**Background**

We supply drives to a large maker of industrial embroidery machines, which reopens our prices every year. One motion of its next machine needs an AC servo motor with built-in position feedback. The machine's drive, bracket and pulley already exist and stay as they are.

**Goals**

- 0.5 N m continuously at 2,500 rpm (130 W), and 1.5 N m for 3 s.
- Drive: 220 V AC, 310 V inside, 1.1 A continuous, 3.3 A peak.
- Feedback on 5 V: A and B with 1,000 cycles a turn, index Z, and commutation signals U, V and W, all differential.
- Pulley load of 190 N across the shaft, 20 mm ahead of the mounting face, and 107 N along it either way. Bearing life of 15,000 h at these loads.
- 20,000 motors a year at €40 ex works, with 3% off each following year.

**Constraints**

- Mounting face 70 mm square. The bracket has a 35 H7 bore, chamfered 1 mm, and M5 fixings on an 81 mm circle: four at the corners, or two at the middles of opposite sides.
- Shaft 12 h6, 40 mm ahead of the face, with a flat 0.5 mm deep for the pulley's set screw.
- At most 100 mm behind the face. Two opposite sides have room to 55 mm from the axis, for fixings and lead exits.
- At most 2 kg.
- Indoors to 40 °C, with lint and oil mist: IP40. Winding within thermal class 130.
- Earthed frame; 1,500 V AC insulation test to IEC 60034-1.
- One lead with a 4-way power plug, one with a 15-way feedback plug. A 50 N pull on either must not reach its connections.

Our shop turns, mills, grinds, presses, winds, welds and paints. Regular suppliers cover castings, forgings, extrusions, plastics, rubber, sheet metal, gears, springs, circuit boards, magnets, bearings and fasteners.

**Design reasoning**

**What the loads ask**

0.5 N m at 2,500 rpm (262 rad/s) is 131 W. The pulley's 190 N acts 27.5 mm ahead of the front bearing's centre. With 51 mm between bearings, the front one carries 190 × 78.5 / 51 = 292 N and the rear one 102 N. An inward push adds 107 N to the bearing preload.

**1. The stator stack is the housing**

A separate aluminium tube is the usual choice. With a 3 mm wall inside the 70 mm frame, it would leave 64 mm for the stack. The slots end at radius 30, so the iron behind them would shrink from 5 mm to 2 mm. The tube also adds a piece and a joint in the heat path.

So 71 sheets of 0.5 mm M400-50A steel, welded into a 35.5 mm stack, form the painted outside. Four M4x50 screws clamp it between a front flange and a rear bracket. The price aim favours this too. The corners are notched 11 by 11 mm, which leaves room for M5 screw heads behind the flange.

**2. Strong magnets keep it short**

Ferrite magnets cost less but give about a third of the flux. The 30 mm rotor core would grow to about 90 mm, and the motor to well over 100 mm behind the face. Neodymium arcs, 2.75 mm thick in the middle, keep it at 86.5 mm.

There are twelve slots and eight poles, so every coil is wound alike and four in series make a phase. Cogging repeats every 15 degrees, so the two magnet rows are offset by half of that, 7.5 degrees.

**3. Torque against current**

- Each tooth has 76 turns of 0.4 mm wire. At an estimated 0.19 mWb a tooth, the torque is 1.5 × 4 pole pairs × 4 coils × 76 × 0.19 mWb × 1.56 A peak = 0.54 N m. That leaves 0.04 N m for friction and iron loss.
- Three times the current gives the 1.5 N m peak, also to be tested.
- The induced voltage at full speed is about 0.54 / 1.1 × 262 / √3 = 74 V between lines, well inside the drive's supply.
- Copper loss is 3 × 1.1² × 5.4 ohms = 20 W. It leaves through the painted stack and the flange.

**4. A 0.5 mm air gap, held by the stator bore**

The rotor measures 35 mm over its glass wrap and the bore is 36 mm. Flange and bracket each enter the ground bore with a 35.97 mm spigot, turned in the same chucking as the bearing pocket. Locating on the painted outside would add its errors to the gap.

**5. The rear bearing locates the rotor**

The front bearing must pass over the 12 mm output end, so it is a 6001. A 6000 is enough at the rear.

The encoder reads across 0.9 mm, within a window of 0.5 to 1.25 mm. If the front bearing located the rotor, the stack's ±0.25 mm would use most of that window. So a circlip in the bracket and another on the shaft hold the rear bearing both ways. The front one slides under a wave spring of 40 N, or 30 to 47 N over the tolerances.

- Front life: (5,100 / 292)³ million turns, or about 35,000 h.
- Rear life, pushed with 154 N: equivalent load 0.56 × 102 + 1.6 × 154 = 304 N, or about 22,000 h.

The C45 shaft is weakest in the 11.5 mm grinding groove at the front bearing: 102 N × 48.5 mm / 149 mm³ = 33 MPa. Even tripled by the notch, that is 100 MPa, against about 250 MPa that C45 bears in rotating bending.

**6. Feedback from a disc and a magnet ring**

Commutation tracks on the code disc would need a reader with more channels. A three-channel optical reader gives A, B and Z, and three Hall latches under an eight-pole ring magnet give U, V and W.

One pin keys disc and ring on an aluminium hub, so the index always lies on a pole change. The shaft's stub is round. Turning the hub therefore zeroes all six signals together, and two set screws then hold it. Two dowels set the reader board on the disc's track.

**7. Aluminium castings**

Flange, bracket and cover are die-cast A380, about 0.28 kg together. Zinc would cast as well but add about 0.4 kg, which takes the motor past 2 kg. At 20,000 a year the dies replace most machining. Only seats, faces, grooves, holes and threads are cut.

**8. Keeping 310 V off the frame**

- Slot liners stand 2.6 mm proud of the stack at each end, and the coil ends have 2.25 mm of air to the flange.
- A T-shaped wedge shuts each slot, and its fin parts the two coils.
- A ring-shaped board links the coils. It sits on three pillars, 1.75 mm clear of the coils, and unevenly spaced lugs let it on one way only.

**9. Two leads, one exit design**

The leads leave on opposite sides through the same clamp and NBR grommet, so one mould of each serves both. A cable tie bears behind each grommet and takes the pull. In the power lead, a glued bush fills the sleeve so that the grip reaches the wires. The earth wire runs the long way round the bearing boss, so it comes taut last. Seven twisted pairs and a drain wire fill the 15 feedback ways.

On a shared side, the power clamp would leave the feedback lead only 11 mm to turn aside and force it out past 55 mm. So the encoder board and the cover face the other side, and the feedback wires pass directly from their socket through the cover's window. Each lead has at least 35 mm to turn aside before the flange, but a clamp stands behind both ear holes.

**Making**

- Flange, bracket, cover: die-cast, machined, painted.
- Stator and rotor sheets: progressive dies. The stator stack is welded and its bore ground.
- Insulators and clamps: injection moulded, without side cores. Grommets: pressed rubber.
- Liners: die-cut polyester film, folded hot. Wedges: sawn from profile.
- Shaft: turned, knurled, milled, ground. Hub: turned, drilled and tapped.
- Boards: made to our layout. Bought: bearings, circlips, spring, magnets, code disc, wire, pins, screws, plugs.

**Assembly and service**

1. Line the stack, fit insulators and pins, wind, push in wedges, solder the ring, varnish.
2. Press the core on the shaft, glue and wrap the magnets, balance, press on the front bearing.
3. Fit dowels, rear bearing, circlip and earth lug in the bracket, then seat the stator.
4. Press the rotor into the rear bearing, with its inner ring on an anvil through the bracket's floor. Add the shaft circlip, spring, flange and tie screws.
5. Fit hub and board. Pass the feedback plug end first through the cover's window and plug it in.
6. Lock the rotor with current, at the rest where both set screws clear the posts and the earth boss. Zero the hub and tighten it. Close the cover, tie the leads and fit the clamps.

For service, the feedback lead's clamp and tie come off, then four screws free the cover and expose the encoder. The varnished winding is not repairable.

**Check against the brief**

| Target | Verdict |
|---|---|
| 0.5 N m at 2,500 rpm, 1.5 N m for 3 s, within 1.1 and 3.3 A | to be tested; calculated with little margin at 1.1 A, so the estimated flux needs a field calculation before release |
| Feedback signals | missed until the board's circuit, with its Hall latches and differential drivers, is laid out; the model has only its reader and socket. Accuracy to be tested |
| 190 N across, 107 N along | met for strength: 100 MPa at the shaft's notch against 250 MPa, and 77 N / 6 mm² = 13 MPa in its circlip groove; pulled outward, it shifts 0.1 mm plus the bearing's play and width tolerances |
| 15,000 h | met for fatigue by calculation: 22,000 h at the rear bearing; grease life at running temperature to be worked out with the bearing maker |
| Bracket and pulley interfaces | met: 35 h7 pilot with a 0.5 mm root radius, 5.5 mm holes on 81 mm, 12 h6 shaft 40 mm long with a 0.5 mm flat; with the two side fixings, both screws need an angled key |
| 100 mm behind the face | met: 86.5 mm |
| 55 mm to the sides | met: 46.5 mm at the ears, 48.4 mm at the clamps, 53 mm at the power lead, which swings out furthest |
| 2 kg | met by estimate: 1.65 kg with full leads |
| Earthed frame, 4-way and 15-way plugs | provided; earth continuity to be tested |
| IP40, class 130 at 40 °C, 1,500 V, 50 N lead pull | to be tested |
| €40, 3% a year | not costed: suppliers' quotes and our shop times are needed first; served by the stack as housing, die castings and shared lead exits |

Trade-offs, of which the first two stay open:

- There is no lip seal, so oil and lint can reach the front bearing's shield. A rubber seal must replace that shield, and its drag must fit the torque margin.
- A 107 N outward pull overcomes the spring. The rotor then moves 0.1 mm in the circlips, plus the bearing's own play and the width tolerances of bearing and circlips. A tolerance sum must show that the reader's gap stays under 1.25 mm; otherwise the circlips must be matched to the bearing.
- The polyester film limits the winding to class 130, although the wire could run hotter.
- With the leads on opposite sides, a clamp stands behind each ear hole, so both screws need an angled key.

design.py (build123d, millimetres) builds the pieces and their assembly, and ends with product, the parts list, where each made piece names the folder of its shop programs. Its other words: bodies: what moves as one, the first standing still; joins: how the copies of a body hold; joints: a tree, each at 0 in the pose drawn; flexible: thin and springy; cables: drawn only; order: each copy with the way it comes from, and how far; show: about six seconds of the product at work; stands: false if it is held, hung or bolted down; mounted: what a wall, door or bench holds; part_of: the larger machine; in_place: wound, tied or threaded where it sits; yearly: how many are made in a year; spec: the ratings, loads, sizes and flows of such a product; drives: what moves each axis; tolerances: datums, sizes and fits that matter, by piece. Part 1 of 2:

FILE: design.py
"""AC servo motor, frame 70: 220 V, 130 W, 0.5 N m, 1.1 A, 2,500 rpm."""

import math
from functools import cache

from build123d import *


# ---- Body outline, common to cover, bracket, stack and flange skirt
FRAME = 70
LOBE = 24  # half width of a flat side
EDGE_R = 3
NOTCH_R = 4
ROOM_R = 32  # room for the coil ends and the encoder
STOCK = 0.6  # on cast faces that are machined
SIDE_STOCK = 0.4  # on cast rounds that are machined
LEAD_IN = 0.4

# ---- Levels
SHEET = 0.5
STATOR_SHEETS = 71
COVER_TOP = 26
STACK_LOW = COVER_TOP + 14
STACK = STATOR_SHEETS * SHEET
STACK_TOP = STACK_LOW + STACK
STACK_MID = STACK_LOW + STACK / 2
SKIRT, PLATE = 4, 7
FACE = STACK_TOP + SKIRT + PLATE
TIP = FACE + 40

# ---- Front flange
FLANGE_DRAFT, SKIRT_DRAFT, ROOM_DRAFT = 2, 2.2, 3.5
PILOT_D, PILOT_H = 35, 2  # h7 pilot for the machine's bracket
RECESS_D, PLATE_EDGE_R, PILOT_ROOT_R = 19.5, 0.5, 0.5
MOUNT_CIRCLE, MOUNT_D, MOUNT_CHAMFER = 81, 5.5, 0.5  # ISO 273 clearance for M5
EAR_ROOT, EAR_REACH, EAR_R = 32, 46.5, 5
EAR_BLEND_R = 0.8  # under each ear
POCKET_W, POCKET_DEPTH = 8.8, 4
FLANGE_WALL = 2.5  # leaves 2.25 of air over the coil ends
REGISTER_H, REGISTER_PLAY, REGISTER_RELIEF = 1.5, 0.03, 0.5  # spigots in the stator bore

# ---- Screws through the lobes, in pinwheel order
TIE_SCREW, TIE_HOLE_D = 4, 4.5
COVER_SCREW, COVER_HOLE_D = 3, 3.4
SCREW_ACROSS, SCREW_OUT = 20, 31
TIE_LENGTH, COVER_SCREW_LENGTH = 50, 30
SMALL_PAN = (7, 2.6)  # GB/T 823 M4 head
PAN_HEADS = {2.5: (5, 2.1), 3: (5.6, 2.4)}  # ISO 7045


def polar(r, angle):
    return r * math.cos(math.radians(angle)), r * math.sin(math.radians(angle))


def pinwheel(x, y):
    return [(x, y), (-y, x), (-x, -y), (y, -x)]


def lean(height, angle):
    return height * math.tan(math.radians(angle))


TIE_SPOTS = pinwheel(SCREW_ACROSS, -SCREW_OUT)
COVER_SPOTS = pinwheel(-SCREW_ACROSS, -SCREW_OUT)
CORNER_SPOTS = [polar(MOUNT_CIRCLE / 2, 45 + 90 * k) for k in range(4)]
EAR_SPOTS = [(0, -MOUNT_CIRCLE / 2), (0, MOUNT_CIRCLE / 2)]

# ---- Bearings: circlips lock the rear one in the bracket and on the shaft, and the front one slides under its preload
FRONT_BEARING = (12, 17.1, 28)  # 6001 ZZ C3: bore, inner ring, outside
REAR_BEARING = (10, 15.1, 26)  # 6000 ZZ C3
BEARING_W, BALL_D = 8, 4.5
POCKET_PLAY = 0.01
FRONT_SEAT = FACE - 0.5
WAVE_OD, WAVE_ID, WAVE_T, WAVE_TURNS, WAVES, WAVE_FREE = 27, 22, 0.3, 3, 3.5, 5.7  # 15 N/mm, solid at 0.9
WAVE_GAP, WAVE_PRESS = 3, 0.2  # 40 N; 30 to 47 N as stack, seats, shaft and bearings leave a gap of 2.6 to 3.7
FRONT_BEARING_Z = FRONT_SEAT - WAVE_GAP - BEARING_W
REAR_BEARING_Z = 24
BORE_CLIP = (27.2, 1.2, 2.8, 3.8, 2)  # DIN 472 26 x 1.2: groove, thickness, back, lugs, plier holes
SHAFT_CLIP = (9.6, 1, 1.8, 3.3, 1.5)  # DIN 471 10 x 1
CLIP_PLAY = 0.05  # on each side of a circlip in its groove
BORE_GROOVE_Z, BORE_GROOVE_W = REAR_BEARING_Z + BEARING_W - CLIP_PLAY, BORE_CLIP[1] + 2 * CLIP_PLAY
SHAFT_GROOVE_Z, SHAFT_GROOVE_W = REAR_BEARING_Z - SHAFT_CLIP[1] - CLIP_PLAY, SHAFT_CLIP[1] + 2 * CLIP_PLAY

# ---- Rear bracket
BRACKET_DRAFT, BOSS_DRAFT = 1.3, 2.5
BRACKET_ROOM_R = 32.8  # 2.5 clear of the terminal pins and their pads
FLOOR_TOP, FLOOR_T = REAR_BEARING_Z, 3
FLOOR_LOW = FLOOR_TOP - FLOOR_T
FLOOR_SLOPE = 5  # the floor rises to the wall over this width and height
FLOOR_HOLE_D = 21
BOSS_RELIEF_D, BOSS_RELIEF_DEPTH = 30, 5.5
SPIGOT_D, SPIGOT_PLAY, SPIGOT_SEAT = 65, 0.2, COVER_TOP - FLOOR_LOW + 0.5  # centres the cover
LEAD_NOTCH_W, LEAD_NOTCH_LOW, LEAD_NOTCH_R = 10, 31, 2
POST_CIRCLE_R, POST_D, POST_END, POST_ANGLES = 22.5, 5.5, 9, (270, 30, 150)
POST_SPOTS = [polar(POST_CIRCLE_R, a) for a in POST_ANGLES]
POST_THREAD, POST_DRILLED = 6, 8
DOWEL_D, DOWEL_L, DOWEL_PROUD, DOWEL_R, DOWEL_ANGLES = 2, 6, 2, 26.5, POST_ANGLES[:2]  # ISO 2338 m6; they set the reader on the disc's track
DOWEL_SPOTS = [polar(DOWEL_R, a) for a in DOWEL_ANGLES]
DOWEL_LINE = sum(DOWEL_ANGLES) / 2 - 90
DOWEL_DRILL, DOWEL_DRILLED, DOWEL_REAMED = 1.8, 5.5, 4.5
EARTH_R, EARTH_ANGLE, EARTH_BOSS_D, EARTH_BOSS_H, EARTH_SCREW = 23.6, 60, 7, 3, 3
EARTH_SPOT = polar(EARTH_R, EARTH_ANGLE)
EARTH_PAD_D, EARTH_PAD_H, EARTH_SCREW_LENGTH = 6.6, 0.5, 6
LOCK_WASHER_D, LOCK_WASHER_T = 6, 0.4  # DIN 6797 A 3.2, captive on the earth screw

# ---- Rear cover
COVER_DRAFT, COVER_ROOM_DRAFT = 1, 2
COVER_FLOOR = 3.5
COVER_EDGE_R = 1.2
HEAD_RECESS_W, HEAD_RECESS_DEPTH = 7.5, 4
CORING_W, CORING_L, CORING_AT, CORING_ANGLE = 5.4, 6, (-1.2, 3.6), 100  # hollows the four lobe corners that have no screw
WINDOW_W, WINDOW_H, WINDOW_Z = 15, 8, 10.5  # the board plug of the finished encoder lead passes it end first

# ---- Stator: 12 slots
SLOTS = 12
HALF_PITCH = 180 / SLOTS
BORE_D = 36
TOOTH_W = 4.5
SLOT_MOUTH, SLOT_NECK, SLOT_START, SLOT_END, SLOT_R = 2.2, 19, 20, 30, 1
SEAM_R, SEAM_PROUD = 1.2, 0.5  # nose in each corner notch, which the TIG seam melts
FIRST_TOOTH = -3 * HALF_PITCH  # where the winding starts; a slot faces the lead notch
TEETH = [FIRST_TOOTH + 2 * HALF_PITCH * k for k in range(SLOTS)]
LINER_T, LINER_PLAY, LINER_LIP = 0.25, 0.05, 2.1
LINER_CUFF = 2.6  # proud of the stack at each end: 2.5 of creepage at least from the winding to the iron
LINER_L, LINED = STACK + 2 * LINER_CUFF, LINER_PLAY + LINER_T
WEDGE_L, WEDGE_W, WEDGE_BACK, WEDGE_FIN, WEDGE_PLAY = 44, 2.9, 20.3, 0.8, 0.03
INSULATOR_ID, INSULATOR_OD, INSULATOR_PLATE, INSULATOR_MOUTH = 37.8, 63, 2.75, 3.8
PEG_D, PEG_H, PEG_R, PEG_HOLE_D = 1.4, 1.5, 30.7, 1.7  # clock the insulators on the stack
GATE_FLAT = INSULATOR_OD / 2 - 0.3  # keeps the stub of the gate clear of the flange
TURNS, WINDING_D = 76, 0.4  # warm: 0.5 N m at the shaft with 1.1 A, 1.5 N m with 3.3 A; 5.4 ohms a phase
COIL_FROM, COIL_TO, COIL_BUILD = 21, 27.7, 3.5  # 20.7 mm2 a side, 58% filled
NEEDLE_LANE = 1.5  # between neighbouring coils, for a needle of 1.2
CHEEK_H, CHEEK_T, CHEEK_W, CHEEK_PLAY = INSULATOR_PLATE + COIL_BUILD, 1.5, 7.2, 0.05
PIN_BLOCK_T, PIN_BLOCK_W = 2.5, 7.8
PIN_SIDE, PIN_L, PIN_IN, PIN_HOLE_D, PIN_R, PIN_SPREAD = 0.64, 6.5, 2.6, 0.8, 29, 5  # a square post in a round hole: only its corners bite
PIN_D = math.hypot(PIN_SIDE, PIN_SIDE)
PIN_ANGLES = [(tooth - PIN_SPREAD, tooth + PIN_SPREAD) for tooth in TEETH]  # start and finish of each coil
PIN_SPOTS = [polar(PIN_R, a) for ends in PIN_ANGLES for a in ends]
TAIL_D, TAIL_TURNS = WINDING_D + 0.05, 2  # each end is wrapped round its pin
PILLAR_H, PILLAR_T, PILLAR_W = 8, 1.4, 4.5  # carry the connection ring 1.75 clear of the coil ends
LUG_ANGLES, LUG_W, LUG_H = (30, 150, 240), 2, 1.4  # no turn or mirror maps them onto the ring's notches, so it fits one way only
RING_OD, RING_ID, RING_T = 62, 39.4, 1.2
RING_Z = STACK_LOW - PILLAR_H - RING_T
RING_NOTCH_W, RING_NOTCH_DEPTH = LUG_W + 0.3, 1.1
RING_BAY_W, RING_BAY_AT = 7.2, 26.3  # the power wires rise through it to the notch
RING_HOLE_D = 1.1
LEAD_ANGLES = [tooth - HALF_PITCH for tooth in TEETH[:3]]  # U, V, W

# ---- Rotor: 8 poles in two rows
POLES, ROW_SHEETS, ROW_OFFSET = 8, 30, 7.5
ROW = ROW_SHEETS * SHEET
CORE_LOW = STACK_MID - ROW
CORE_D, CORE_BORE = 29, 14
NIB_W, NIB_H = 0.8, 0.6
CORE_HOLE_D, CORE_HOLE_R, CORE_HOLES = 3, 10.5, 4
MAGNET_T, MAGNET_EDGE, MAGNET_SPAN = 2.75, 1, 41
WRAP_T = 0.25
PUTTY_D, PUTTY_H, PUTTY_ANGLE = 4.5, 1.2, 67.5  # one dab in each balancing plane

# ---- Encoder
BOARD_T, BOARD_D, BOARD_FLAT = 1.6, 58, 22.5
BOARD_Z = POST_END - BOARD_T
SMALL_SCREW, SMALL_HOLE_D, SMALL_TAP_DRILL = 2.5, 2.7, 2.05
BOARD_SCREW_LENGTH = 6
BOARD_DOWEL_HOLE_D, BOARD_DOWEL_SLOT = 2.05, 2.6
READER, READER_R, READER_ANGLE = (4, 4, 1), 13.5, 270
READER_GAP = 0.9  # the reader allows 0.5 to 1.25
HALL_R, HALL_ANGLES = 8, (90, 210, 330)
DISC_D, DISC_BORE, DISC_T = 31, 21, 0.5
DISC_Z = POST_END + READER[2] + READER_GAP
POLE_RING_D, POLE_RING_BORE, POLE_RING_T = 19, 13, 2
GLUE_PLAY = 0.04
HUB_D, HUB_H, HUB_FLANGE_D, HUB_FLANGE_TOP = 16, 9, 26, 3.5
KEY_D, KEY_L, KEY_HOLE_D, KEY_ANGLE = 2, 4, 2.05, 135  # ISO 2338 pin: it clocks the disc's index to a pole change of the ring
KEY_SPOT = polar((DISC_BORE + POLE_RING_D) / 4, KEY_ANGLE)
SET_SCREW, SET_SCREW_LENGTH, SET_SCREW_Z, SET_SCREW_ANGLES = 3, 4, 6.2, (0, -90)
SOCKET, SOCKET_WALL, SOCKET_MOUTH = (22, 4.1, 4.2), 0.6, 0.8 - BOARD_FLAT  # JST GH, 15 ways, side entry
WAYS, WAY_PITCH = 15, 1.25
PLUG, PLUG_IN = (20, 5.7, 3), 3.4

# ---- Shaft
SHAFT_D = 12  # h6 output, for a pulley or coupling
FLAT_DEPTH, FLAT_CUTTER, FLAT_LENGTH, FLAT_ANGLE = 0.5, 5, 37, -122
TIP_CHAMFER = 0.5
FRONT_TIGHT, REAR_TIGHT = 0.005, 0.004  # middles of k5 on the journals
CORE_TIGHT, SLIP, OUTPUT_UNDER = 0.04, 0.02, 0.006  # middles of the other fits
STUB_D, STUB_END, STUB_TOP = 8, DISC_Z + POLE_RING_T, DISC_Z + HUB_H
NECK_D, NECK_L, REAR_SHOULDER_D, FRONT_SHOULDER_D = 9.6, 1, 12.5, 13.8
COLLAR_D, COLLAR_T = 16, 1.5
RELIEF_W, RELIEF_DEPTH = 1.5, 0.25  # run-out for the grinding wheel
RAMP = 15  # lead-in of the two press seats
CENTRE_D = 2.4  # 60 degree centre holes

# ---- Cable clamps and grommets: x across, y toward the flange, z off the motor
CLAMP_W, CLAMP_L, WING_H, HUMP_H = 31, 14, 6.2, 12.5
HUMP_TOP_W, HUMP_FOOT_W, HUMP_BLEND_R, HUMP_END_R = 11, 18, 2.5, 8
CLAMP_WALL, CLAMP_ROOM_W, CLAMP_DRAFT = 1.7, 15.4, 2
CLAMP_PITCH, CLAMP_HOLE_D, CLAMP_BORE_D, CLAMP_BORE_DEPTH = 24, 2.9, 5.5, 2.2
CLAMP_SCREW_LENGTH = 10
CLAMP_LEVELS = (37, 12)  # power, encoder
LEAD_D, LEAD_H = 6, 6.8
PAD_T, PAD_SQUEEZE = 1.2, 0.2
PAD_WINDOW, PAD_WINDOW_AT = (14, 8.6), -1.2
GROMMET_W, GROMMET_H, GROMMET_R, GROMMET_LIP = 11, 12, 4.5, 1.2
NECK_W, NECK_SQUEEZE, ARCH_DRAFT, GROMMET_BORE = 8.6, 0.4, 3.2, 5.7  # lead and notch squeeze the neck's wall by a quarter
TIE_BAND, TIE_BITE, TIE_HEAD, TIE_TURN = (2.5, 1), 0.2, (3.7, 4.4, 4.4), 30  # a cable tie on each lead, whose head bears behind the grommet
TIE_Y = CLAMP_L / 2 - CLAMP_WALL - GROMMET_LIP - TIE_HEAD[2] / 2
LEAD_INSIDE = 3.7  # sleeve and jacket run on so far behind the grommet
WING_CORE, WING_CORE_GRID = (4.6, 2.2), (23, 8.8)
CLAMP_SEATS = [
    FRAME / 2 - lean(STACK_LOW + STOCK - CLAMP_LEVELS[0], BRACKET_DRAFT) + PAD_T - PAD_SQUEEZE,
    FRAME / 2 - lean(COVER_TOP + STOCK - CLAMP_LEVELS[1], COVER_DRAFT) + PAD_T - PAD_SQUEEZE,
]
LABEL, LABEL_R, LABEL_Z = (28, 20, 0.1), 2, 61.5

# ---- Leads, drawn shorter than they are supplied
WIRE_D, PAIR_D, HOSE_WALL, BEND = 1.5, 1.2, 0.4, 3.2
WIRE_Z, PAIR_LANE, PAIR_LAY, SLEEVE_STOPS = FLOOR_TOP + 1.6, 1.5, 1.3, 40
CONTACT_PITCH, LEAD_PLUG_L, LEAD_PLUG_WALL = 4.2, 14, 0.7  # Mini Universal Mate-N-Lok
POWER_PLUG_AT = (-112, -49, CONTACT_PITCH + LEAD_PLUG_WALL)
SIGNAL_PLUG_AT = (-116, 42, 1.5 * CONTACT_PITCH + LEAD_PLUG_WALL)
POWER_Y, SIGNAL_Y = -CLAMP_SEATS[0] - LEAD_H, CLAMP_SEATS[1] + LEAD_H  # on opposite sides
POWER_Z, SIGNAL_Z = (level + CLAMP_L / 2 - CLAMP_WALL - GROMMET_LIP - LEAD_INSIDE for level in CLAMP_LEVELS)
POWER_WAY = [(0, POWER_Y, POWER_Z), (0, POWER_Y, POWER_Z + LEAD_INSIDE), (0, POWER_Y, 44), (-2, -43.9, 49.7), (-7, -46.5, 52.3), (-12, -48.5, 51.3), (-17.5, -49.5, 47.8), (-24, -49.5, 42.8), (-30.5, -49.5, 36.5), (-35.5, -49.5, 31), (-41, -49.5, 27.2), (-48, -49.5, 24.8), (-62, -49.5, 21), (-80, -49.5, 11), (-100, POWER_PLUG_AT[1], POWER_PLUG_AT[2])]
SIGNAL_WAY = [(0, SIGNAL_Y, SIGNAL_Z), (0, SIGNAL_Y, SIGNAL_Z + LEAD_INSIDE), (0, SIGNAL_Y, 21), (-3.5, SIGNAL_Y, 34), (-13, SIGNAL_Y, 43.5), (-26, SIGNAL_Y, 47), (-39, SIGNAL_Y, 43.5), (-52, SIGNAL_Y, 36), (-65, SIGNAL_Y, 28.5), (-78, SIGNAL_Y, 21), (-90.5, SIGNAL_Y, 13.8), (-102.5, SIGNAL_Y, 8.7), SIGNAL_PLUG_AT]
HOSE_ROWS = [(0, LEAD_D, LEAD_D), (4, LEAD_D, LEAD_D), (8, 6.2, 6.2), (12, 7, 6), (18, 7.6, 5.8), (24, 9.4, 5.6), (31, 10.4, 5.4), (38, 9.2, 6), (46, 9.4, 5.2), (54, 8.6, 6), (62, 9.6, 5.4), (79, 9.4, 5.2), (104, 8, 5.6), (134, 7, 6)]  # along, wide, thick
MARKER = (13, 40, 6.6, 7.3)  # from, to, inside, outside
LEAD_BUSH = (0, 10, 3.8, 5.15)  # glued on the four wires, it fills the sleeve so that tie and grommet grip them
LUG_RING_D, LUG_T, LUG_BARREL_D, LUG_BARREL_FROM, LUG_BARREL_TO = 5.6, 0.8, 3, 5, 10


# ---- Shared sketches and bodies


def half_section(*points):
    """A profile of (radius, z) points, to revolve about z."""
    with BuildSketch(Plane.XZ) as section:
        Polygon(*points, align=None)
    return section.sketch


def circle(d, spots=((0, 0),)):
    with BuildSketch() as sketch:
        with Locations(*spots):
            Circle(d / 2)
    return sketch.sketch


def drafted(sketch, z, height, angle, edge=0):
    """A prism that stands on level z (or hangs from it, if height is negative), narrows by its draft and may end in a round edge."""
    with BuildPart() as prism:
        extrude(sketch, abs(height), dir=(0, 0, 1), taper=angle)
        if edge:
            fillet(prism.edges().group_by(Axis.Z)[-1], edge)
    body = prism.part if height > 0 else prism.part.mirror(Plane.XY)
    return body.moved(Location((0, 0, z)))


def body_outline():
    with BuildSketch() as outline:
        Rectangle(FRAME, 2 * LOBE)
        Rectangle(2 * LOBE, FRAME)
        fillet([v for v in outline.vertices() if max(abs(v.X), abs(v.Y)) < LOBE + 1], NOTCH_R)
        fillet([v for v in outline.vertices() if max(abs(v.X), abs(v.Y)) > FRAME / 2 - 1], EDGE_R)
    return outline.sketch


def rims(part, z, radius):
    """The round edges about the motor's axis at level z."""
    return [e for e in part.edges().filter_by(GeomType.CIRCLE) if abs(e.arc_center.Z - z) < 0.01 and abs(e.radius - radius) < 0.9 and math.hypot(e.arc_center.X, e.arc_center.Y) < 0.01]


def side_plane(y, z):
    """On the lead side of the motor: x across, y toward the flange, z outward."""
    return Plane((0, y, z), x_dir=(1, 0, 0), z_dir=(0, -1, 0))


# ---- Die castings


def flange_outline():
    centre = EAR_REACH - EAR_R
    run, rise = EAR_ROOT / 2, centre - FRAME / 2
    slope = math.degrees(math.atan2(rise, run) + math.asin(EAR_R / math.hypot(run, rise)))
    apex = FRAME / 2 + lean(run, slope)
    with BuildSketch() as outline:
        RectangleRounded(FRAME, FRAME, EDGE_R)
        Polygon((run, -FRAME / 2), (run, FRAME / 2), (0, apex), (-run, FRAME / 2), (-run, -FRAME / 2), (0, -apex), align=None)
        fillet([v for v in outline.vertices() if abs(v.X) < 0.1], EAR_R)
        fillet([v for v in outline.vertices() if abs(abs(v.X) - run) < 0.1], 1)
    return outline.sketch


@cache
def flange_blank():
    """Plate and skirt, solid."""
    inset = lean(PLATE + STOCK - 1, FLANGE_DRAFT) + 0.05
    side = FRAME / 2 - inset - lean(1 + EAR_BLEND_R, SKIRT_DRAFT)
    with BuildSketch() as skirt:
        add(body_outline())
        offset(amount=-inset)
    with BuildPart() as blank:
        add(drafted(flange_outline(), FACE + STOCK, -PLATE - STOCK, FLANGE_DRAFT, PLATE_EDGE_R))
        add(drafted(skirt.sketch, FACE - PLATE + 1, -SKIRT - STOCK - 1, SKIRT_DRAFT))
        with BuildSketch(Plane.YZ):
            with Locations((side, FACE - PLATE)):
                Rectangle(2 * EAR_BLEND_R, 2 * EAR_BLEND_R)
                with Locations((EAR_BLEND_R, -EAR_BLEND_R)):
                    Circle(EAR_BLEND_R, mode=Mode.SUBTRACT)
            mirror(about=Plane.YZ)
        extrude(amount=EAR_ROOT / 2 - 3, both=True)
    return blank.part


@cache
def flange_casting():
    """As it leaves the die, parted at the mounting face."""
    parting, roof, boss_end = FACE + STOCK, FACE - FLANGE_WALL, STACK_TOP - REGISTER_H - STOCK
    boss_r, bore_r, pilot_r = BORE_D / 2 + SIDE_STOCK, FRONT_BEARING[2] / 2 - SIDE_STOCK, PILOT_D / 2 + SIDE_STOCK
    seat, skirt_low = FRONT_SEAT - SIDE_STOCK, STACK_TOP - STOCK
    with BuildSketch() as pocket:
        with Locations((SCREW_ACROSS, -SCREW_OUT - POCKET_W / 2)):
            SlotCenterToCenter(POCKET_W, POCKET_W, rotation=90)
    with BuildPart() as flange:
        add(flange_blank())
        # room for the coil ends, bearing boss and pilot
        revolve(half_section((0, skirt_low), (ROOM_R, skirt_low), (ROOM_R - lean(roof - skirt_low, ROOM_DRAFT), roof), (0, roof)), Axis.Z, mode=Mode.SUBTRACT)
        revolve(half_section((0, boss_end), (boss_r, boss_end), (boss_r + lean(roof - boss_end, ROOM_DRAFT), roof), (0, roof)), Axis.Z)
        revolve(half_section((0, parting), (pilot_r + 0.1, parting), (pilot_r, FACE + PILOT_H), (0, FACE + PILOT_H)), Axis.Z)
        fillet(rims(flange.part, roof, ROOM_R), 1.8)
        fillet(rims(flange.part, roof, boss_r), 1)
        revolve(half_section((0, boss_end), (bore_r + 0.15, boss_end), (bore_r - 0.45, seat), (RECESS_D / 2 - 0.3, seat), (RECESS_D / 2, FACE + PILOT_H), (0, FACE + PILOT_H)), Axis.Z, mode=Mode.SUBTRACT)
        fillet(rims(flange.part, FACE + PILOT_H, RECESS_D / 2) + rims(flange.part, seat, bore_r - 0.45), 0.5)
        # pockets for the heads of the tie screws
        with PolarLocations(0, 4):
            add(drafted(pocket.sketch, parting, -POCKET_DEPTH - STOCK, 4, 0.5), mode=Mode.SUBTRACT)
        # cored holes, drilled to size afterwards
        with Locations(*CORNER_SPOTS, *EAR_SPOTS):
            add(drafted(circle(MOUNT_D - 0.5), parting, -PLATE - STOCK, ROOM_DRAFT), mode=Mode.SUBTRACT)
        with Locations(*TIE_SPOTS):
            add(drafted(circle(TIE_HOLE_D - 0.5), FACE - POCKET_DEPTH, skirt_low - FACE + POCKET_DEPTH, ROOM_DRAFT), mode=Mode.SUBTRACT)
    return flange.part


def make_front_flange():
    register_r, pocket_r, end = (BORE_D - REGISTER_PLAY) / 2, (FRONT_BEARING[2] + POCKET_PLAY) / 2, STACK_TOP - REGISTER_H
    pilot_r, top, relief = PILOT_D / 2, FACE + PILOT_H, STACK_TOP + REGISTER_RELIEF
    with BuildPart() as flange:
        add(flange_casting())
        # mounting face and pilot
        revolve(half_section((pilot_r - 0.3, top), (pilot_r, top - 0.3), (pilot_r, FACE), (FRAME, FACE), (FRAME, top)), Axis.Z, mode=Mode.SUBTRACT)
        fillet(rims(flange.part, FACE, pilot_r), PILOT_ROOT_R)
        # seat on the stack, register and bearing pocket, turned in one chucking
        revolve(half_section(
            (0, FRONT_SEAT), (0, end - 2), (FRAME, end - 2), (FRAME, STACK_TOP), (register_r + 3, STACK_TOP), (register_r + 3, relief), (register_r, relief),
            (register_r, end + LEAD_IN), (register_r - LEAD_IN, end), (pocket_r + LEAD_IN, end), (pocket_r, end + LEAD_IN), (pocket_r, FRONT_SEAT),
        ), Axis.Z, mode=Mode.SUBTRACT)
        with Locations(Plane.XY.offset(FACE)):
            with Locations(*CORNER_SPOTS):
                CounterSinkHole(MOUNT_D / 2, MOUNT_D / 2 + MOUNT_CHAMFER, PLATE + 1, 90)
            with Locations(*EAR_SPOTS):
                Hole(MOUNT_D / 2, PLATE + 1)
            with Locations(*TIE_SPOTS):
                Hole(TIE_HOLE_D / 2, PLATE + SKIRT + 1)
    return flange.part


def lead_notch():
    """The U through which the power wires enter."""
    high, half = STACK_LOW + STOCK - LEAD_NOTCH_LOW, LEAD_NOTCH_W / 2
    with BuildSketch(side_plane(-ROOM_R + 3, LEAD_NOTCH_LOW)) as notch:
        Polygon((-half, 0), (half, 0), (half + lean(high, ROOM_DRAFT), high), (-half - lean(high, ROOM_DRAFT), high), align=None)
        fillet(notch.vertices().group_by(Axis.Y)[0], LEAD_NOTCH_R)
    return notch.sketch


def post_outline(angle, width):
    """Round, or drawn outward to hold a dowel beside its screw."""
    spot = polar(POST_CIRCLE_R, angle)
    if angle not in DOWEL_ANGLES:
        return circle(width, [spot])
    with BuildSketch() as post:
        SlotCenterPoint(polar((POST_CIRCLE_R + DOWEL_R) / 2, angle), spot, width)
    return post.sketch


@cache
def bracket_casting():
    """As it leaves the die, parted at the seat for the stack."""
    parting, low, boss_end = STACK_LOW + STOCK, COVER_TOP - STOCK, STACK_LOW + REGISTER_H + STOCK
    boss_r, bore_r, relief_r = BORE_D / 2 + SIDE_STOCK, REAR_BEARING[2] / 2 - SIDE_STOCK, BOSS_RELIEF_D / 2
    knee = FLOOR_TOP + FLOOR_SLOPE
    wall_r, spigot_r, relief = BRACKET_ROOM_R - lean(parting - knee, ROOM_DRAFT - 0.5), SPIGOT_D / 2 + SIDE_STOCK, STACK_LOW + REGISTER_H - BOSS_RELIEF_DEPTH
    with BuildPart() as bracket:
        add(drafted(body_outline(), parting, low - parting, BRACKET_DRAFT))
        revolve(half_section((0, low), (0, FLOOR_LOW), (spigot_r, FLOOR_LOW), (spigot_r + 0.2, low)), Axis.Z)
        fillet(rims(bracket.part, low, spigot_r), 0.5)
        # room for the coil ends and wires, round the bearing boss
        revolve(half_section((0, FLOOR_TOP), (wall_r - FLOOR_SLOPE, FLOOR_TOP), (wall_r, knee), (BRACKET_ROOM_R, parting), (0, parting)), Axis.Z, mode=Mode.SUBTRACT)
        revolve(half_section((0, FLOOR_TOP), (boss_r + lean(boss_end - FLOOR_TOP, BOSS_DRAFT), FLOOR_TOP), (boss_r, boss_end), (0, boss_end)), Axis.Z)
        fillet(rims(bracket.part, FLOOR_TOP, boss_r + 0.5), 1)
        revolve(half_section(
            (0, FLOOR_LOW), (FLOOR_HOLE_D / 2, FLOOR_LOW), (FLOOR_HOLE_D / 2 + 0.3, FLOOR_TOP + SIDE_STOCK), (bore_r - 0.4, FLOOR_TOP + SIDE_STOCK), (bore_r + 0.1, relief),
            (relief_r - 1.4, relief), (relief_r - 0.4, relief + 1), (relief_r, boss_end), (0, boss_end),
        ), Axis.Z, mode=Mode.SUBTRACT)
        extrude(lead_notch(), FRAME / 2 - ROOM_R + 4, mode=Mode.SUBTRACT)
        # posts of the encoder board, boss and pad of the earth screw
        post_h = FLOOR_LOW - POST_END + STOCK
        for angle in POST_ANGLES:
            add(drafted(post_outline(angle, POST_D + 2 * lean(post_h, BOSS_DRAFT)), FLOOR_LOW, -post_h, BOSS_DRAFT))
        with Locations(EARTH_SPOT):
            add(drafted(circle(EARTH_BOSS_D), FLOOR_LOW, -EARTH_BOSS_H, 5))
            add(drafted(circle(EARTH_PAD_D), FLOOR_TOP, EARTH_PAD_H, 10))
        fillet([e for e in bracket.edges().filter_by(GeomType.CIRCLE) if abs(e.arc_center.Z - FLOOR_LOW) < 0.01 and e.radius < EARTH_BOSS_D], 0.8)
        # leads of the holes for the tie screws, cored from both sides
        with Locations(*TIE_SPOTS):
            add(drafted(circle(3.2), parting, (low - parting) / 2, 2.5), mode=Mode.SUBTRACT)
            add(drafted(circle(3.2), low, (parting - low) / 2, 2.5), mode=Mode.SUBTRACT)
    return bracket.part


def make_rear_bracket():
    register_r, pocket_r, end = (BORE_D - REGISTER_PLAY) / 2, (REAR_BEARING[2] + POCKET_PLAY) / 2, STACK_LOW + REGISTER_H
    relief, mouth, spigot_r = STACK_LOW - REGISTER_RELIEF, end - BOSS_RELIEF_DEPTH, SPIGOT_D / 2
    with BuildPart() as bracket:
        add(bracket_casting())
        # seat for the stack, register and bearing pocket, turned in one chucking
        revolve(half_section(
            (0, REAR_BEARING_Z), (pocket_r, REAR_BEARING_Z), (pocket_r, mouth - LEAD_IN), (pocket_r + LEAD_IN, mouth), (pocket_r + LEAD_IN, end), (register_r - LEAD_IN, end),
            (register_r, end - LEAD_IN), (register_r, relief), (register_r + 3, relief), (register_r + 3, STACK_LOW), (FRAME, STACK_LOW), (FRAME, end + 2), (0, end + 2),
        ), Axis.Z, mode=Mode.SUBTRACT)
        with Locations((0, 0, BORE_GROOVE_Z)):
            add(make_ring(BORE_CLIP[0], FLOOR_HOLE_D, BORE_GROOVE_W), mode=Mode.SUBTRACT)
        # seat and spigot for the cover, ends of the posts
        revolve(half_section((0, POST_END), (0, 0), (FRAME, 0), (FRAME, COVER_TOP), (spigot_r, COVER_TOP), (spigot_r, FLOOR_LOW + LEAD_IN), (spigot_r - LEAD_IN, FLOOR_LOW), (spigot_r - LEAD_IN, POST_END)), Axis.Z, mode=Mode.SUBTRACT)
        for d, spots in ((TIE_SCREW, TIE_SPOTS), (COVER_SCREW, COVER_SPOTS)):
            with Locations(*[(x, y, STACK_LOW) for x, y in spots]):
                Hole(d / 2, STACK_LOW - COVER_TOP + 1)
        with Locations((*EARTH_SPOT, FLOOR_TOP + 1)):
            Hole(EARTH_SCREW / 2, FLOOR_T + EARTH_BOSS_H + 2)
        with Locations(*[(x, y, POST_END) for x, y in POST_SPOTS]):
            Cylinder(SMALL_SCREW / 2, 2 * POST_THREAD, mode=Mode.SUBTRACT)
            Cylinder(SMALL_TAP_DRILL / 2, 2 * POST_DRILLED, mode=Mode.SUBTRACT)
        with Locations(*[(x, y, POST_END) for x, y in DOWEL_SPOTS]):
            Cylinder(DOWEL_D / 2, 2 * DOWEL_REAMED, mode=Mode.SUBTRACT)
            Cylinder(DOWEL_DRILL / 2, 2 * DOWEL_DRILLED, mode=Mode.SUBTRACT)
        with Locations(side_plane(-FRAME / 2, CLAMP_LEVELS[0])):
            with GridLocations(CLAMP_PITCH, 0, 2, 1):
                Hole(SMALL_SCREW / 2, 8)
    return bracket.part


@cache
def cover_hollow():
    """The room for the encoder, the cored lobe corners and the reliefs of the screw holes."""
    parting = COVER_TOP + STOCK
    with BuildSketch() as room:
        Circle(ROOM_R)
        for spot, angle in zip(TIE_SPOTS, range(0, 360, 90)):
            with Locations(Location(spot, angle) * Location(CORING_AT)):
                SlotCenterToCenter(CORING_L, CORING_W, rotation=CORING_ANGLE)
        fillet([v for v in room.vertices() if abs(math.hypot(v.X, v.Y) - ROOM_R) < 0.01 and abs(v.Y) > 0.01], 1)
    with BuildPart() as hollow:
        add(drafted(room.sketch, parting, COVER_FLOOR - parting, COVER_ROOM_DRAFT, 1.2))
        with Locations(*COVER_SPOTS):
            add(drafted(circle(COVER_HOLE_D + 1.2), parting, -13, 3))
    return hollow.part


@cache
def cover_casting():
    """As it leaves the die, parted at the rim."""
    parting = COVER_TOP + STOCK
    with BuildSketch() as recess:
        with Locations((-SCREW_ACROSS + HEAD_RECESS_W / 2, -SCREW_OUT + HEAD_RECESS_W / 2)):
            RectangleRounded(3 * HEAD_RECESS_W, 3 * HEAD_RECESS_W, HEAD_RECESS_W / 2, align=Align.MAX)
    with BuildPart() as cover:
        add(drafted(body_outline(), parting, -parting, COVER_DRAFT, COVER_EDGE_R))
        add(cover_hollow(), mode=Mode.SUBTRACT)
        # recesses for the screw heads, and the leads of their holes
        with PolarLocations(0, 4):
            add(drafted(recess.sketch, 0, HEAD_RECESS_DEPTH, 4, 0.5), mode=Mode.SUBTRACT)
        with Locations(*COVER_SPOTS):
            add(drafted(circle(COVER_HOLE_D), HEAD_RECESS_DEPTH, 6, 4), mode=Mode.SUBTRACT)
    return cover.part


def make_rear_cover():
    seat_r, seat = (SPIGOT_D + SPIGOT_PLAY) / 2, COVER_TOP - SPIGOT_SEAT
    with BuildPart() as cover:
        add(cover_casting())
        revolve(half_section((0, seat), (seat_r, seat), (seat_r, COVER_TOP), (FRAME, COVER_TOP), (FRAME, COVER_TOP + 2), (0, COVER_TOP + 2)), Axis.Z, mode=Mode.SUBTRACT)
        with Locations(*[(x, y, COVER_TOP) for x, y in COVER_SPOTS]):
            Hole(COVER_HOLE_D / 2, COVER_TOP - HEAD_RECESS_DEPTH + 0.5)
        with BuildSketch(side_plane(-FRAME / 2, WINDOW_Z)):
            SlotOverall(WINDOW_W, WINDOW_H)
        extrude(amount=-6, mode=Mode.SUBTRACT)
        with Locations(side_plane(-FRAME / 2, CLAMP_LEVELS[1])):
            with GridLocations(CLAMP_PITCH, 0, 2, 1):
                Hole(SMALL_SCREW / 2, 8)
    return cover.part


# ---- Stator


def slot_side(along, inset=0):
    """Half the width of a slot, so far along its middle line and inset from the iron."""
    return lean(along, HALF_PITCH) - (TOOTH_W / 2 + inset) / math.cos(math.radians(HALF_PITCH))


def stator_slot():
    """The slot that lies along +x."""
    half = [(BORE_D / 2 - 1, SLOT_MOUTH / 2), (SLOT_NECK, SLOT_MOUTH / 2), (SLOT_START, slot_side(SLOT_START)), (SLOT_END, slot_side(SLOT_END))]
    with BuildSketch() as slot:
        Polygon(*[(x, -y) for x, y in half], *half[::-1], align=None)
        fillet(slot.vertices().group_by(Axis.X)[-1], SLOT_R)
        fillet([v for v in slot.vertices() if SLOT_NECK - 0.1 < v.X < SLOT_START + 0.1], 0.3)
    return slot.sketch


def stator_outline():
    notch = math.sqrt(2) * (LOBE + NOTCH_R) - NOTCH_R
    with BuildSketch() as outline:
        add(body_outline())
        with PolarLocations(notch + SEAM_PROUD - SEAM_R, 4, 45):
            Circle(SEAM_R)
    return outline.sketch


def make_stator_lamination():
    with BuildPart() as lamination:
        with BuildSketch():
            add(stator_outline())
            Circle(BORE_D / 2, mode=Mode.SUBTRACT)
            with PolarLocations(0, SLOTS):
                add(stator_slot(), mode=Mode.SUBTRACT)
            with PolarLocations(PEG_R, 4, FIRST_TOOTH):
                Circle(PEG_HOLE_D / 2, mode=Mode.SUBTRACT)
            add(circle(TIE_HOLE_D, TIE_SPOTS), mode=Mode.SUBTRACT)
        extrude(amount=SHEET)
    return lamination.part


def shoe_angle():
    """Of the back of a tooth tip, from the slot's middle line."""
    return math.degrees(math.atan2(slot_side(SLOT_START) - SLOT_MOUTH / 2, SLOT_START - SLOT_NECK))


def liner_line():
    """The middle of the film, from the lip behind one tooth tip round the slot to the other."""
    inset, shoe = LINER_PLAY + LINER_T / 2, shoe_angle()
    knee = SLOT_START + polar(lean(inset, (shoe - HALF_PITCH) / 2), HALF_PITCH)[0] + polar(inset, HALF_PITCH)[1]
    half = [Vector(along, slot_side(along, inset)) for along in (knee, SLOT_END - inset)]
    half.insert(0, half[0] - Vector(polar(LINER_LIP, shoe)))
    return FilletPolyline(*half, *[(p.X, -p.Y) for p in half[::-1]], radius=SLOT_R - inset)


def make_slot_liner():
    with BuildPart() as liner:
        with BuildSketch():
            with BuildLine():
                liner_line()
            trace(line_width=LINER_T)
        extrude(amount=LINER_L)
    return liner.part


def wedge_section():
    """A T: its foot lies on the liner's lips and shuts the slot's mouth, and its fin parts the two phases."""
    shoe = shoe_angle()
    toe = Vector(SLOT_NECK, SLOT_MOUTH / 2) + Vector(polar(LINED + WEDGE_PLAY, shoe - 90))
    heel = toe.X + lean(WEDGE_W / 2 - toe.Y, 90 - shoe)
    half = [(toe.X, toe.Y), (heel, WEDGE_W / 2), (WEDGE_BACK, WEDGE_W / 2), (WEDGE_BACK + 0.4, WEDGE_FIN / 2), (SLOT_END - LINED - WEDGE_PLAY, WEDGE_FIN / 2)]
    return [(x, -y) for x, y in half] + half[::-1]


def make_slot_wedge():
    with BuildPart() as wedge:
        with BuildSketch():
            Polygon(*wedge_section(), align=None)
        extrude(amount=WEDGE_L)
    return wedge.part


def cheek(start, thick, wide):
    """Across the tooth along +x; its wings reach over the ends of the liners and keep them in."""
    with BuildSketch() as outline:
        with Locations((start + thick / 2, 0)):
            RectangleRounded(thick, wide, 0.4)
    return drafted(outline.sketch, INSULATOR_PLATE, COIL_BUILD, 1)


def insulator_body(outer_t, outer_w):
    """Its plate lies on the stack at z = 0, round the cuffs of the liners; two cheeks on each tooth hold the coil."""
    with BuildPart() as insulator:
        with BuildSketch():
            Circle(INSULATOR_OD / 2)
            Circle(INSULATOR_ID / 2, mode=Mode.SUBTRACT)
            with PolarLocations(0, SLOTS):
                add(stator_slot(), mode=Mode.SUBTRACT)
            with PolarLocations(SLOT_NECK, SLOTS):
                Rectangle(2, INSULATOR_MOUTH, mode=Mode.SUBTRACT)
            with Locations((GATE_FLAT, 0)):
                Rectangle(1, INSULATOR_OD, align=(Align.MIN, Align.CENTER), mode=Mode.SUBTRACT)
        extrude(amount=INSULATOR_PLATE)
        with PolarLocations(0, SLOTS, FIRST_TOOTH):
            add(cheek(COIL_FROM - CHEEK_PLAY - CHEEK_T, CHEEK_T, CHEEK_W))
            add(cheek(COIL_TO + CHEEK_PLAY, outer_t, outer_w))
        with PolarLocations(PEG_R, 2, FIRST_TOOTH):
            add(drafted(circle(PEG_D), 0, -PEG_H, 3, 0.3))
    return insulator.part


def make_end_insulator():
    return insulator_body(CHEEK_T, CHEEK_W)


def make_terminal_insulator():
    """The insulator of the lead end: its outer cheeks take the terminal pins, and three pillars carry and clock the connection ring."""
    middle = INSULATOR_OD / 2 - PILLAR_T / 2 - 0.05
    with BuildSketch() as pillar:
        RectangleRounded(PILLAR_T - 0.1, PILLAR_W, 0.3)
    with BuildSketch() as lug:
        RectangleRounded(PILLAR_T - 0.3, LUG_W, 0.3)
    with BuildPart() as insulator:
        add(insulator_body(PIN_BLOCK_T, PIN_BLOCK_W))
        with Locations(*[(x, y, CHEEK_H) for x, y in PIN_SPOTS]):
            Hole(PIN_HOLE_D / 2, PIN_IN)
        # the piece is fitted face down, which mirrors these angles
        with Locations(*[Location(polar(middle, -angle), -angle) for angle in LUG_ANGLES]):
            add(drafted(pillar.sketch, INSULATOR_PLATE, PILLAR_H - INSULATOR_PLATE, 0.6))
            add(drafted(lug.sketch, PILLAR_H, LUG_H, 1, 0.25))
    return insulator.part


def make_coil():
    """Wound round the tooth along +x; z = 0 is the middle of the stack."""
    wide, high = TOOTH_W + 2 * LINED + 0.04, STACK + 2 * INSULATOR_PLATE
    taken = wide / 2 + NEEDLE_LANE / 2 / polar(1, HALF_PITCH)[0]
    full, (pin_x, pin_y), end = (taken + COIL_BUILD) / lean(1, HALF_PITCH), polar(PIN_R, PIN_SPREAD), -STACK / 2 - CHEEK_H
    with BuildPart() as coil:
        for along in (COIL_FROM, full, COIL_TO):
            build = min(lean(along, HALF_PITCH) - taken, COIL_BUILD)
            with BuildSketch(Plane.YZ.offset(along)):
                RectangleRounded(wide + 2 * build, high + 2 * build, build + 0.8)
        loft(ruled=True)
        Box(2 * SLOT_END, wide, high, mode=Mode.SUBTRACT)
        for y in (-pin_y, pin_y):
            with Locations((COIL_TO - 1, y, end - TAIL_D)):
                Box(TAIL_D, TAIL_D, 3 * TAIL_D, align=(Align.MIN, Align.CENTER, Align.MIN))
                Box(pin_x - COIL_TO + 1, TAIL_D, TAIL_D, align=(Align.MIN, Align.CENTER, Align.MIN))
            with Locations((pin_x, y, end)):
                Cylinder(PIN_D / 2 + TAIL_D, TAIL_TURNS * TAIL_D, align=(Align.CENTER, Align.CENTER, Align.MAX))
                Hole((PIN_D + GLUE_PLAY) / 2, 2)
    return coil.part


def make_connection_ring():
    with BuildPart() as ring:
        with BuildSketch():
            Circle(RING_OD / 2)
            Circle(RING_ID / 2, mode=Mode.SUBTRACT)
            with Locations(*[Location(polar(RING_OD / 2, angle), angle) for angle in LUG_ANGLES]):
                RectangleRounded(2 * RING_NOTCH_DEPTH, RING_NOTCH_W, 0.5, mode=Mode.SUBTRACT)
            with Locations((0, -RING_OD / 2)):
                RectangleRounded(RING_BAY_W, RING_OD - 2 * RING_BAY_AT, 1, mode=Mode.SUBTRACT)
            add(circle(RING_HOLE_D, PIN_SPOTS + [polar(PIN_R, a) for a in LEAD_ANGLES]), mode=Mode.SUBTRACT)
        extrude(amount=RING_T)
    return ring.part


def make_terminal_pin():
    with BuildPart() as pin:
        Box(PIN_SIDE, PIN_SIDE, PIN_L, align=(Align.CENTER, Align.CENTER, Align.MIN))
        chamfer(pin.edges().filter_by(Axis.Z, reverse=True), 0.15)
    return pin.part


def make_pin(d, length):
    with BuildPart() as pin:
        Cylinder(d / 2, length, align=(Align.CENTER, Align.CENTER, Align.MIN))
        chamfer(pin.edges().filter_by(GeomType.CIRCLE), 0.2)
    return pin.part


# ---- Rotor


def shaft_steps():
    """(diameter, from z, to z), from the encoder stub to the tip."""
    rear, front, core_top = REAR_BEARING[0] + REAR_TIGHT, FRONT_BEARING[0] + FRONT_TIGHT, CORE_LOW + 2 * ROW
    tops = [
        (STUB_D - SLIP, STUB_TOP), (NECK_D, STUB_TOP + NECK_L), (rear, REAR_BEARING_Z + BEARING_W), (REAR_SHOULDER_D, CORE_LOW - COLLAR_T), (COLLAR_D, CORE_LOW),
        (CORE_BORE + CORE_TIGHT, core_top + 1), (FRONT_SHOULDER_D, FRONT_BEARING_Z), (front, FRONT_BEARING_Z + BEARING_W + 1), (SHAFT_D - OUTPUT_UNDER, TIP),
    ]
    return [(d, low, top) for (d, top), low in zip(tops, [STUB_END] + [top for d, top in tops])]


def shaft_reliefs():
    """(diameter, from z) of the groove at each ground shoulder."""
    return [(STUB_D - 2 * RELIEF_DEPTH, STUB_TOP - RELIEF_W), (REAR_BEARING[0] - 2 * RELIEF_DEPTH, REAR_BEARING_Z + BEARING_W - RELIEF_W), (FRONT_BEARING[0] - 2 * RELIEF_DEPTH, FRONT_BEARING_Z)]


def make_shaft():
    """The flat looks toward +x; the core seat has a straight knurl. The stub is round, so that the hub can be turned to the poles."""
    centre, steps, profile = CENTRE_D / 2 / lean(1, 30), shaft_steps(), []
    for before, (d, low, top), after in zip(steps[:1] + steps, steps, steps[1:] + steps[-1:]):
        ramp_in, ramp_out = ((d - other[0]) / 2 / lean(1, RAMP) if 0 < d - other[0] < 0.5 else 0 for other in (before, after))
        profile += [(d / 2, low + ramp_in), (d / 2, top - ramp_out)]
    with BuildPart() as shaft:
        revolve(half_section((0, STUB_END), *profile, (0, TIP)), Axis.Z)
        chamfer(shaft.edges().group_by(Axis.Z)[0] + shaft.edges().group_by(Axis.Z)[-1], TIP_CHAMFER)
        for d, z in shaft_reliefs():
            revolve(half_section((d / 2, z), (COLLAR_D, z), (COLLAR_D, z + RELIEF_W), (d / 2, z + RELIEF_W)), Axis.Z, mode=Mode.SUBTRACT)
        with Locations((0, 0, SHAFT_GROOVE_Z)):
            add(make_ring(COLLAR_D, SHAFT_CLIP[0], SHAFT_GROOVE_W), mode=Mode.SUBTRACT)
        for z, way in ((STUB_END, 1), (TIP, -1)):
            revolve(half_section((0, z), (CENTRE_D / 2, z), (0, z + way * centre)), Axis.Z, mode=Mode.SUBTRACT)
        with BuildSketch(Plane.YZ.offset(SHAFT_D / 2 - FLAT_DEPTH)):
            with Locations((0, TIP)):
                SlotOverall(2 * FLAT_LENGTH, FLAT_CUTTER, rotation=90)
        extrude(amount=1, mode=Mode.SUBTRACT)
    return shaft.part


def rotor_outline():
    with BuildSketch() as outline:
        Circle(CORE_D / 2)
        with PolarLocations(CORE_D / 2, POLES, 180 / POLES):
            RectangleRounded(2 * NIB_H, NIB_W, 0.25)  # spaces the magnets
    return outline.sketch


def make_rotor_lamination():
    with BuildPart() as lamination:
        with BuildSketch():
            add(rotor_outline())
            Circle(CORE_BORE / 2, mode=Mode.SUBTRACT)
            with PolarLocations(CORE_HOLE_R, CORE_HOLES, 180 / POLES):
                Circle(CORE_HOLE_D / 2, mode=Mode.SUBTRACT)
        extrude(amount=SHEET)
    return lamination.part


def make_magnet():
    r, half = CORE_D / 2, MAGNET_SPAN / 2
    with BuildPart() as magnet:
        with BuildSketch():
            with BuildLine():
                inner = ThreePointArc(polar(r, -half), (r, 0), polar(r, half))
                outer = ThreePointArc(polar(r + MAGNET_EDGE, -half), (r + MAGNET_T, 0), polar(r + MAGNET_EDGE, half))
                Line(inner @ 0, outer @ 0)
                Line(inner @ 1, outer @ 1)
            make_face()
        extrude(amount=ROW)
    return magnet.part


def make_putty():
    with BuildPart() as putty:
        Cylinder(PUTTY_D / 2, PUTTY_H, align=(Align.CENTER, Align.CENTER, Align.MIN))
        fillet(putty.edges().group_by(Axis.Z)[-1], PUTTY_H - 0.2)
    return putty.part


def make_ring(outer, inner, height):
    with BuildPart() as ring:
        with BuildSketch():
            Circle(outer / 2)
            Circle(inner / 2, mode=Mode.SUBTRACT)
        extrude(amount=height)
    return ring.part


def make_rotor_wrap():
    return make_ring(CORE_D + 2 * (MAGNET_T + WRAP_T), CORE_D + 2 * MAGNET_T, 2 * ROW)


def ball_row(bearing, play=0):
    with BuildSketch(Plane.XZ) as row:
        with Locations(((bearing[0] + bearing[2]) / 4, BEARING_W / 2)):
            Circle(BALL_D / 2 + play)
    return row.sketch


def make_inner_ring(bearing):
    with BuildPart() as ring:
        add(make_ring(bearing[1], bearing[0], BEARING_W))
        chamfer([e for e in ring.edges().filter_by(GeomType.CIRCLE) if e.radius < bearing[0] / 2 + 0.01], 0.3)
        revolve(ball_row(bearing, 0.02), Axis.Z, mode=Mode.SUBTRACT)
    return ring.part


def make_outer_ring(bearing):
    inner, outer = bearing[1] / 2 + 0.1, bearing[2] / 2
    race = outer - 2
    with BuildPart() as ring:
        revolve(half_section((inner, 0.3), (race, 0.3), (race, 0), (outer, 0), (outer, BEARING_W), (race, BEARING_W), (race, BEARING_W - 0.3), (inner, BEARING_W - 0.3)), Axis.Z)
        chamfer([e for e in ring.edges().filter_by(GeomType.CIRCLE) if e.radius > outer - 0.01], 0.3)
        revolve(ball_row(bearing), Axis.Z)
    return ring.part

def make_circlip(clip, way):
    """As it sits in its groove, open toward +x; way is 1 on a shaft and -1 in a bore."""
    groove, thick, back, lug, hole = clip
    r, shift = groove / 2, back / 4
    eye_r, eye_at = lug / 2 - 0.1, r + way * lug / 2
    spread = math.degrees(math.asin((eye_r + r / 5) / eye_at))
    edges = [circle(groove), circle(groove + 2 * way * (back - shift), [(-way * shift, 0)])]
    inner, outer = edges[::way]
    with BuildPart() as circlip:
        with BuildSketch():
            add(outer)
            add(inner, mode=Mode.SUBTRACT)
            Polygon((0, 0), polar(2 * groove, -spread), polar(2 * groove, spread), align=None, mode=Mode.SUBTRACT)
            with Locations(polar(eye_at, -spread), polar(eye_at, spread)):
                Circle(eye_r)
                Circle(hole / 2, mode=Mode.SUBTRACT)
        extrude(amount=thick)
    return circlip.part


def make_wave_washer():
    """Flat wire, coiled on edge with its turns crest to crest."""
    band, halves, steps = (WAVE_GAP + WAVE_PRESS) / WAVE_TURNS, round(2 * WAVES), 4
    levels = [min(k // halves, WAVE_TURNS - 1) * band + k % 2 * (band - WAVE_T - 0.01) + WAVE_T / 2 for k in range(WAVE_TURNS * halves + 1)]
    with BuildPart() as washer:
        for k, (start, end) in enumerate(zip(levels, levels[1:])):
            for step in range(k > 0 and k % halves > 0, steps + 1):
                angle, lift = (k + step / steps) * 360 / halves, start + (end - start) * (1 - math.cos(math.pi * step / steps)) / 2
                with BuildSketch(Plane((*polar((WAVE_OD + WAVE_ID) / 4, angle), lift), x_dir=(*polar(1, angle), 0), z_dir=(*polar(1, angle + 90), 0))):
                    Rectangle((WAVE_OD - WAVE_ID) / 2, WAVE_T)
            if (k + 1) % halves == 0:
                loft()
    return washer.part


# ---- Encoder


def make_encoder_hub():
    """The disc sits on the rim, the pole ring in the recess; z = 0 is the face toward the board."""
    rim, recess, bore = (DISC_BORE - GLUE_PLAY) / 2, (POLE_RING_D + GLUE_PLAY) / 2, STUB_D / 2
    with BuildPart() as hub:
        revolve(half_section(
            (bore, POLE_RING_T), (recess, POLE_RING_T), (recess, 0), (rim, 0), (rim, DISC_T), (HUB_FLANGE_D / 2, DISC_T), (HUB_FLANGE_D / 2, HUB_FLANGE_TOP),
            (HUB_D / 2, HUB_FLANGE_TOP), (HUB_D / 2, HUB_H - LEAD_IN), (HUB_D / 2 - LEAD_IN, HUB_H), (bore + 0.3, HUB_H), (bore, HUB_H - 0.3),
        ), Axis.Z)
        for angle in SET_SCREW_ANGLES:
            with BuildSketch(Plane((0, 0, SET_SCREW_Z), z_dir=(*polar(1, angle), 0))):
                Circle(SET_SCREW / 2)
            extrude(amount=HUB_D, mode=Mode.SUBTRACT)
        with Locations((*KEY_SPOT, HUB_FLANGE_TOP)):
            Hole(KEY_HOLE_D / 2, HUB_FLANGE_TOP)
    return hub.part


def make_keyed_ring(outer, inner, height):
    """The code disc, notched at its index, or the pole ring, notched where its poles change."""
    with BuildPart() as ring:
        add(make_ring(outer, inner, height))
        with Locations((*KEY_SPOT, height)):
            Hole(KEY_HOLE_D / 2, height)
    return ring.part


def make_encoder_board():
    with BuildPart() as board:
        with BuildSketch():
            Circle(BOARD_D / 2)
            with Locations((0, BOARD_FLAT)):
                Rectangle(BOARD_D, BOARD_D, align=(Align.CENTER, Align.MIN), mode=Mode.SUBTRACT)
            add(circle(SMALL_HOLE_D, POST_SPOTS), mode=Mode.SUBTRACT)
            # a hole for the dowel behind the reader, and a slot that points to it for the other
            add(circle(BOARD_DOWEL_HOLE_D, DOWEL_SPOTS[:1]), mode=Mode.SUBTRACT)
            with Locations(DOWEL_SPOTS[1]):
                SlotOverall(BOARD_DOWEL_SLOT, BOARD_DOWEL_HOLE_D, rotation=DOWEL_LINE, mode=Mode.SUBTRACT)
        extrude(amount=BOARD_T)
    return board.part


def make_reader():
    with BuildPart() as reader:
        Box(*READER, align=(Align.CENTER, Align.CENTER, Align.MIN))
    return reader.part


def make_socket():
    """Its mouth lies at y = 0 and looks toward -y; the latch of the plug catches in the window of its roof."""
    with BuildPart() as socket:
        Box(*SOCKET, align=(Align.CENTER, Align.MIN, Align.MIN))
        with Locations((0, 0, SOCKET_WALL)):
            Box(PLUG[0], PLUG_IN, PLUG[2], align=(Align.CENTER, Align.MIN, Align.MIN), mode=Mode.SUBTRACT)
        with Locations((0, 1, SOCKET[2])):
            Box(6.2, 1.8, 2 * SOCKET_WALL, align=(Align.CENTER, Align.MIN, Align.CENTER), mode=Mode.SUBTRACT)
    return socket.part


def make_board_plug():
    """In the socket's coordinates."""
    roof = SOCKET_WALL + PLUG[2]
    with BuildPart() as plug:
        with Locations((0, PLUG_IN, SOCKET_WALL)):
            Box(*PLUG, align=(Align.CENTER, Align.MAX, Align.MIN))
        with BuildSketch(Plane.YZ):
            Polygon((1.05, roof), (2.6, roof), (1.05, roof + 0.4), align=None)
        extrude(amount=3, both=True)
    return plug.part


# ---- Lead exits


def hump_profile(wall):
    """Across the clamp; with a wall, its hollow."""
    slope = (HUMP_FOOT_W - HUMP_TOP_W) / 2 / (HUMP_H - WING_H)
    top = HUMP_TOP_W / 2 + wall * slope - wall * math.hypot(1, slope)
    if wall:
        knee = HUMP_H - wall - (CLAMP_ROOM_W / 2 - 0.1 - top) / slope
        side = [(CLAMP_ROOM_W / 2, 0), (CLAMP_ROOM_W / 2 - 0.1, knee), (top, HUMP_H - wall)]
    else:
        side = [(CLAMP_W / 2, 0), (CLAMP_W / 2 - lean(WING_H, CLAMP_DRAFT), WING_H), (HUMP_FOOT_W / 2, WING_H), (top, HUMP_H)]
    with BuildSketch(Plane.XZ) as profile:
        Polygon(*side, *[(-x, z) for x, z in side[::-1]], align=None)
        corners = [v for v in profile.vertices() if v.Y > 1 and abs(v.X) < CLAMP_W / 2 - 1]
        fillet([v for v in corners if v.Y < HUMP_H - wall - 1], HUMP_BLEND_R)
        fillet([v for v in profile.vertices() if v.Y > HUMP_H - wall - 0.01], 0.6)
    return profile.sketch


def hump_side(wall):
    """Along the clamp: square toward the flange, rounded at the far end."""
    end, top = CLAMP_L / 2 - wall, HUMP_H - wall
    with BuildSketch(Plane.YZ) as side:
        Polygon((-end, 0), (end, 0), (end - lean(top, CLAMP_DRAFT), top), (-end + lean(top, CLAMP_DRAFT), top), align=None)
        fillet(side.vertices().group_by(Axis.Y)[-1].sort_by(Axis.X)[0], HUMP_END_R - wall)
    return side.sketch


def arch(width, top, radius, y, foot=0):
    """An upright outline across the clamp at y, with rounded shoulders and a little draft."""
    flare = lean(top - foot, ARCH_DRAFT)
    with BuildSketch(Plane.XZ.offset(-y)) as outline:
        Polygon((-width / 2 - flare / 2, foot), (width / 2 + flare / 2, foot), (width / 2 - flare / 2, top), (-width / 2 + flare / 2, top), align=None)
        fillet(outline.vertices().group_by(Axis.Y)[-1], radius)
    return outline.sketch


def clamp_block(wall):
    with BuildPart() as block:
        extrude(hump_profile(wall), CLAMP_L, both=True)
        extrude(hump_side(wall), CLAMP_W, both=True, mode=Mode.INTERSECT)
    return block.part


def neck(squeeze):
    """The grommet's neck, or the narrower notch of the clamp that squeezes it onto the lead."""
    return arch(NECK_W - squeeze, HUMP_H - CLAMP_WALL + 0.1 - squeeze / 2, (NECK_W - squeeze) / 2 - 0.3, CLAMP_L / 2)


@cache
def make_cable_clamp():
    with BuildSketch() as coring:
        RectangleRounded(*WING_CORE, 0.6)
    with BuildPart() as clamp:
        add(clamp_block(0))
        add(clamp_block(CLAMP_WALL), mode=Mode.SUBTRACT)
        extrude(neck(NECK_SQUEEZE), CLAMP_WALL + 0.6, mode=Mode.SUBTRACT)
        with GridLocations(CLAMP_PITCH, 0, 2, 1):
            add(drafted(circle(CLAMP_HOLE_D + 0.1), 0, WING_H, CLAMP_DRAFT), mode=Mode.SUBTRACT)
            add(drafted(circle(CLAMP_BORE_D + 0.1), WING_H + 1, -CLAMP_BORE_DEPTH - 1, CLAMP_DRAFT), mode=Mode.SUBTRACT)
        # the wings are cored from behind
        with GridLocations(*WING_CORE_GRID, 2, 2):
            add(drafted(coring.sketch, 0, WING_H - CLAMP_WALL, CLAMP_DRAFT, 0.4), mode=Mode.SUBTRACT)
    return clamp.part
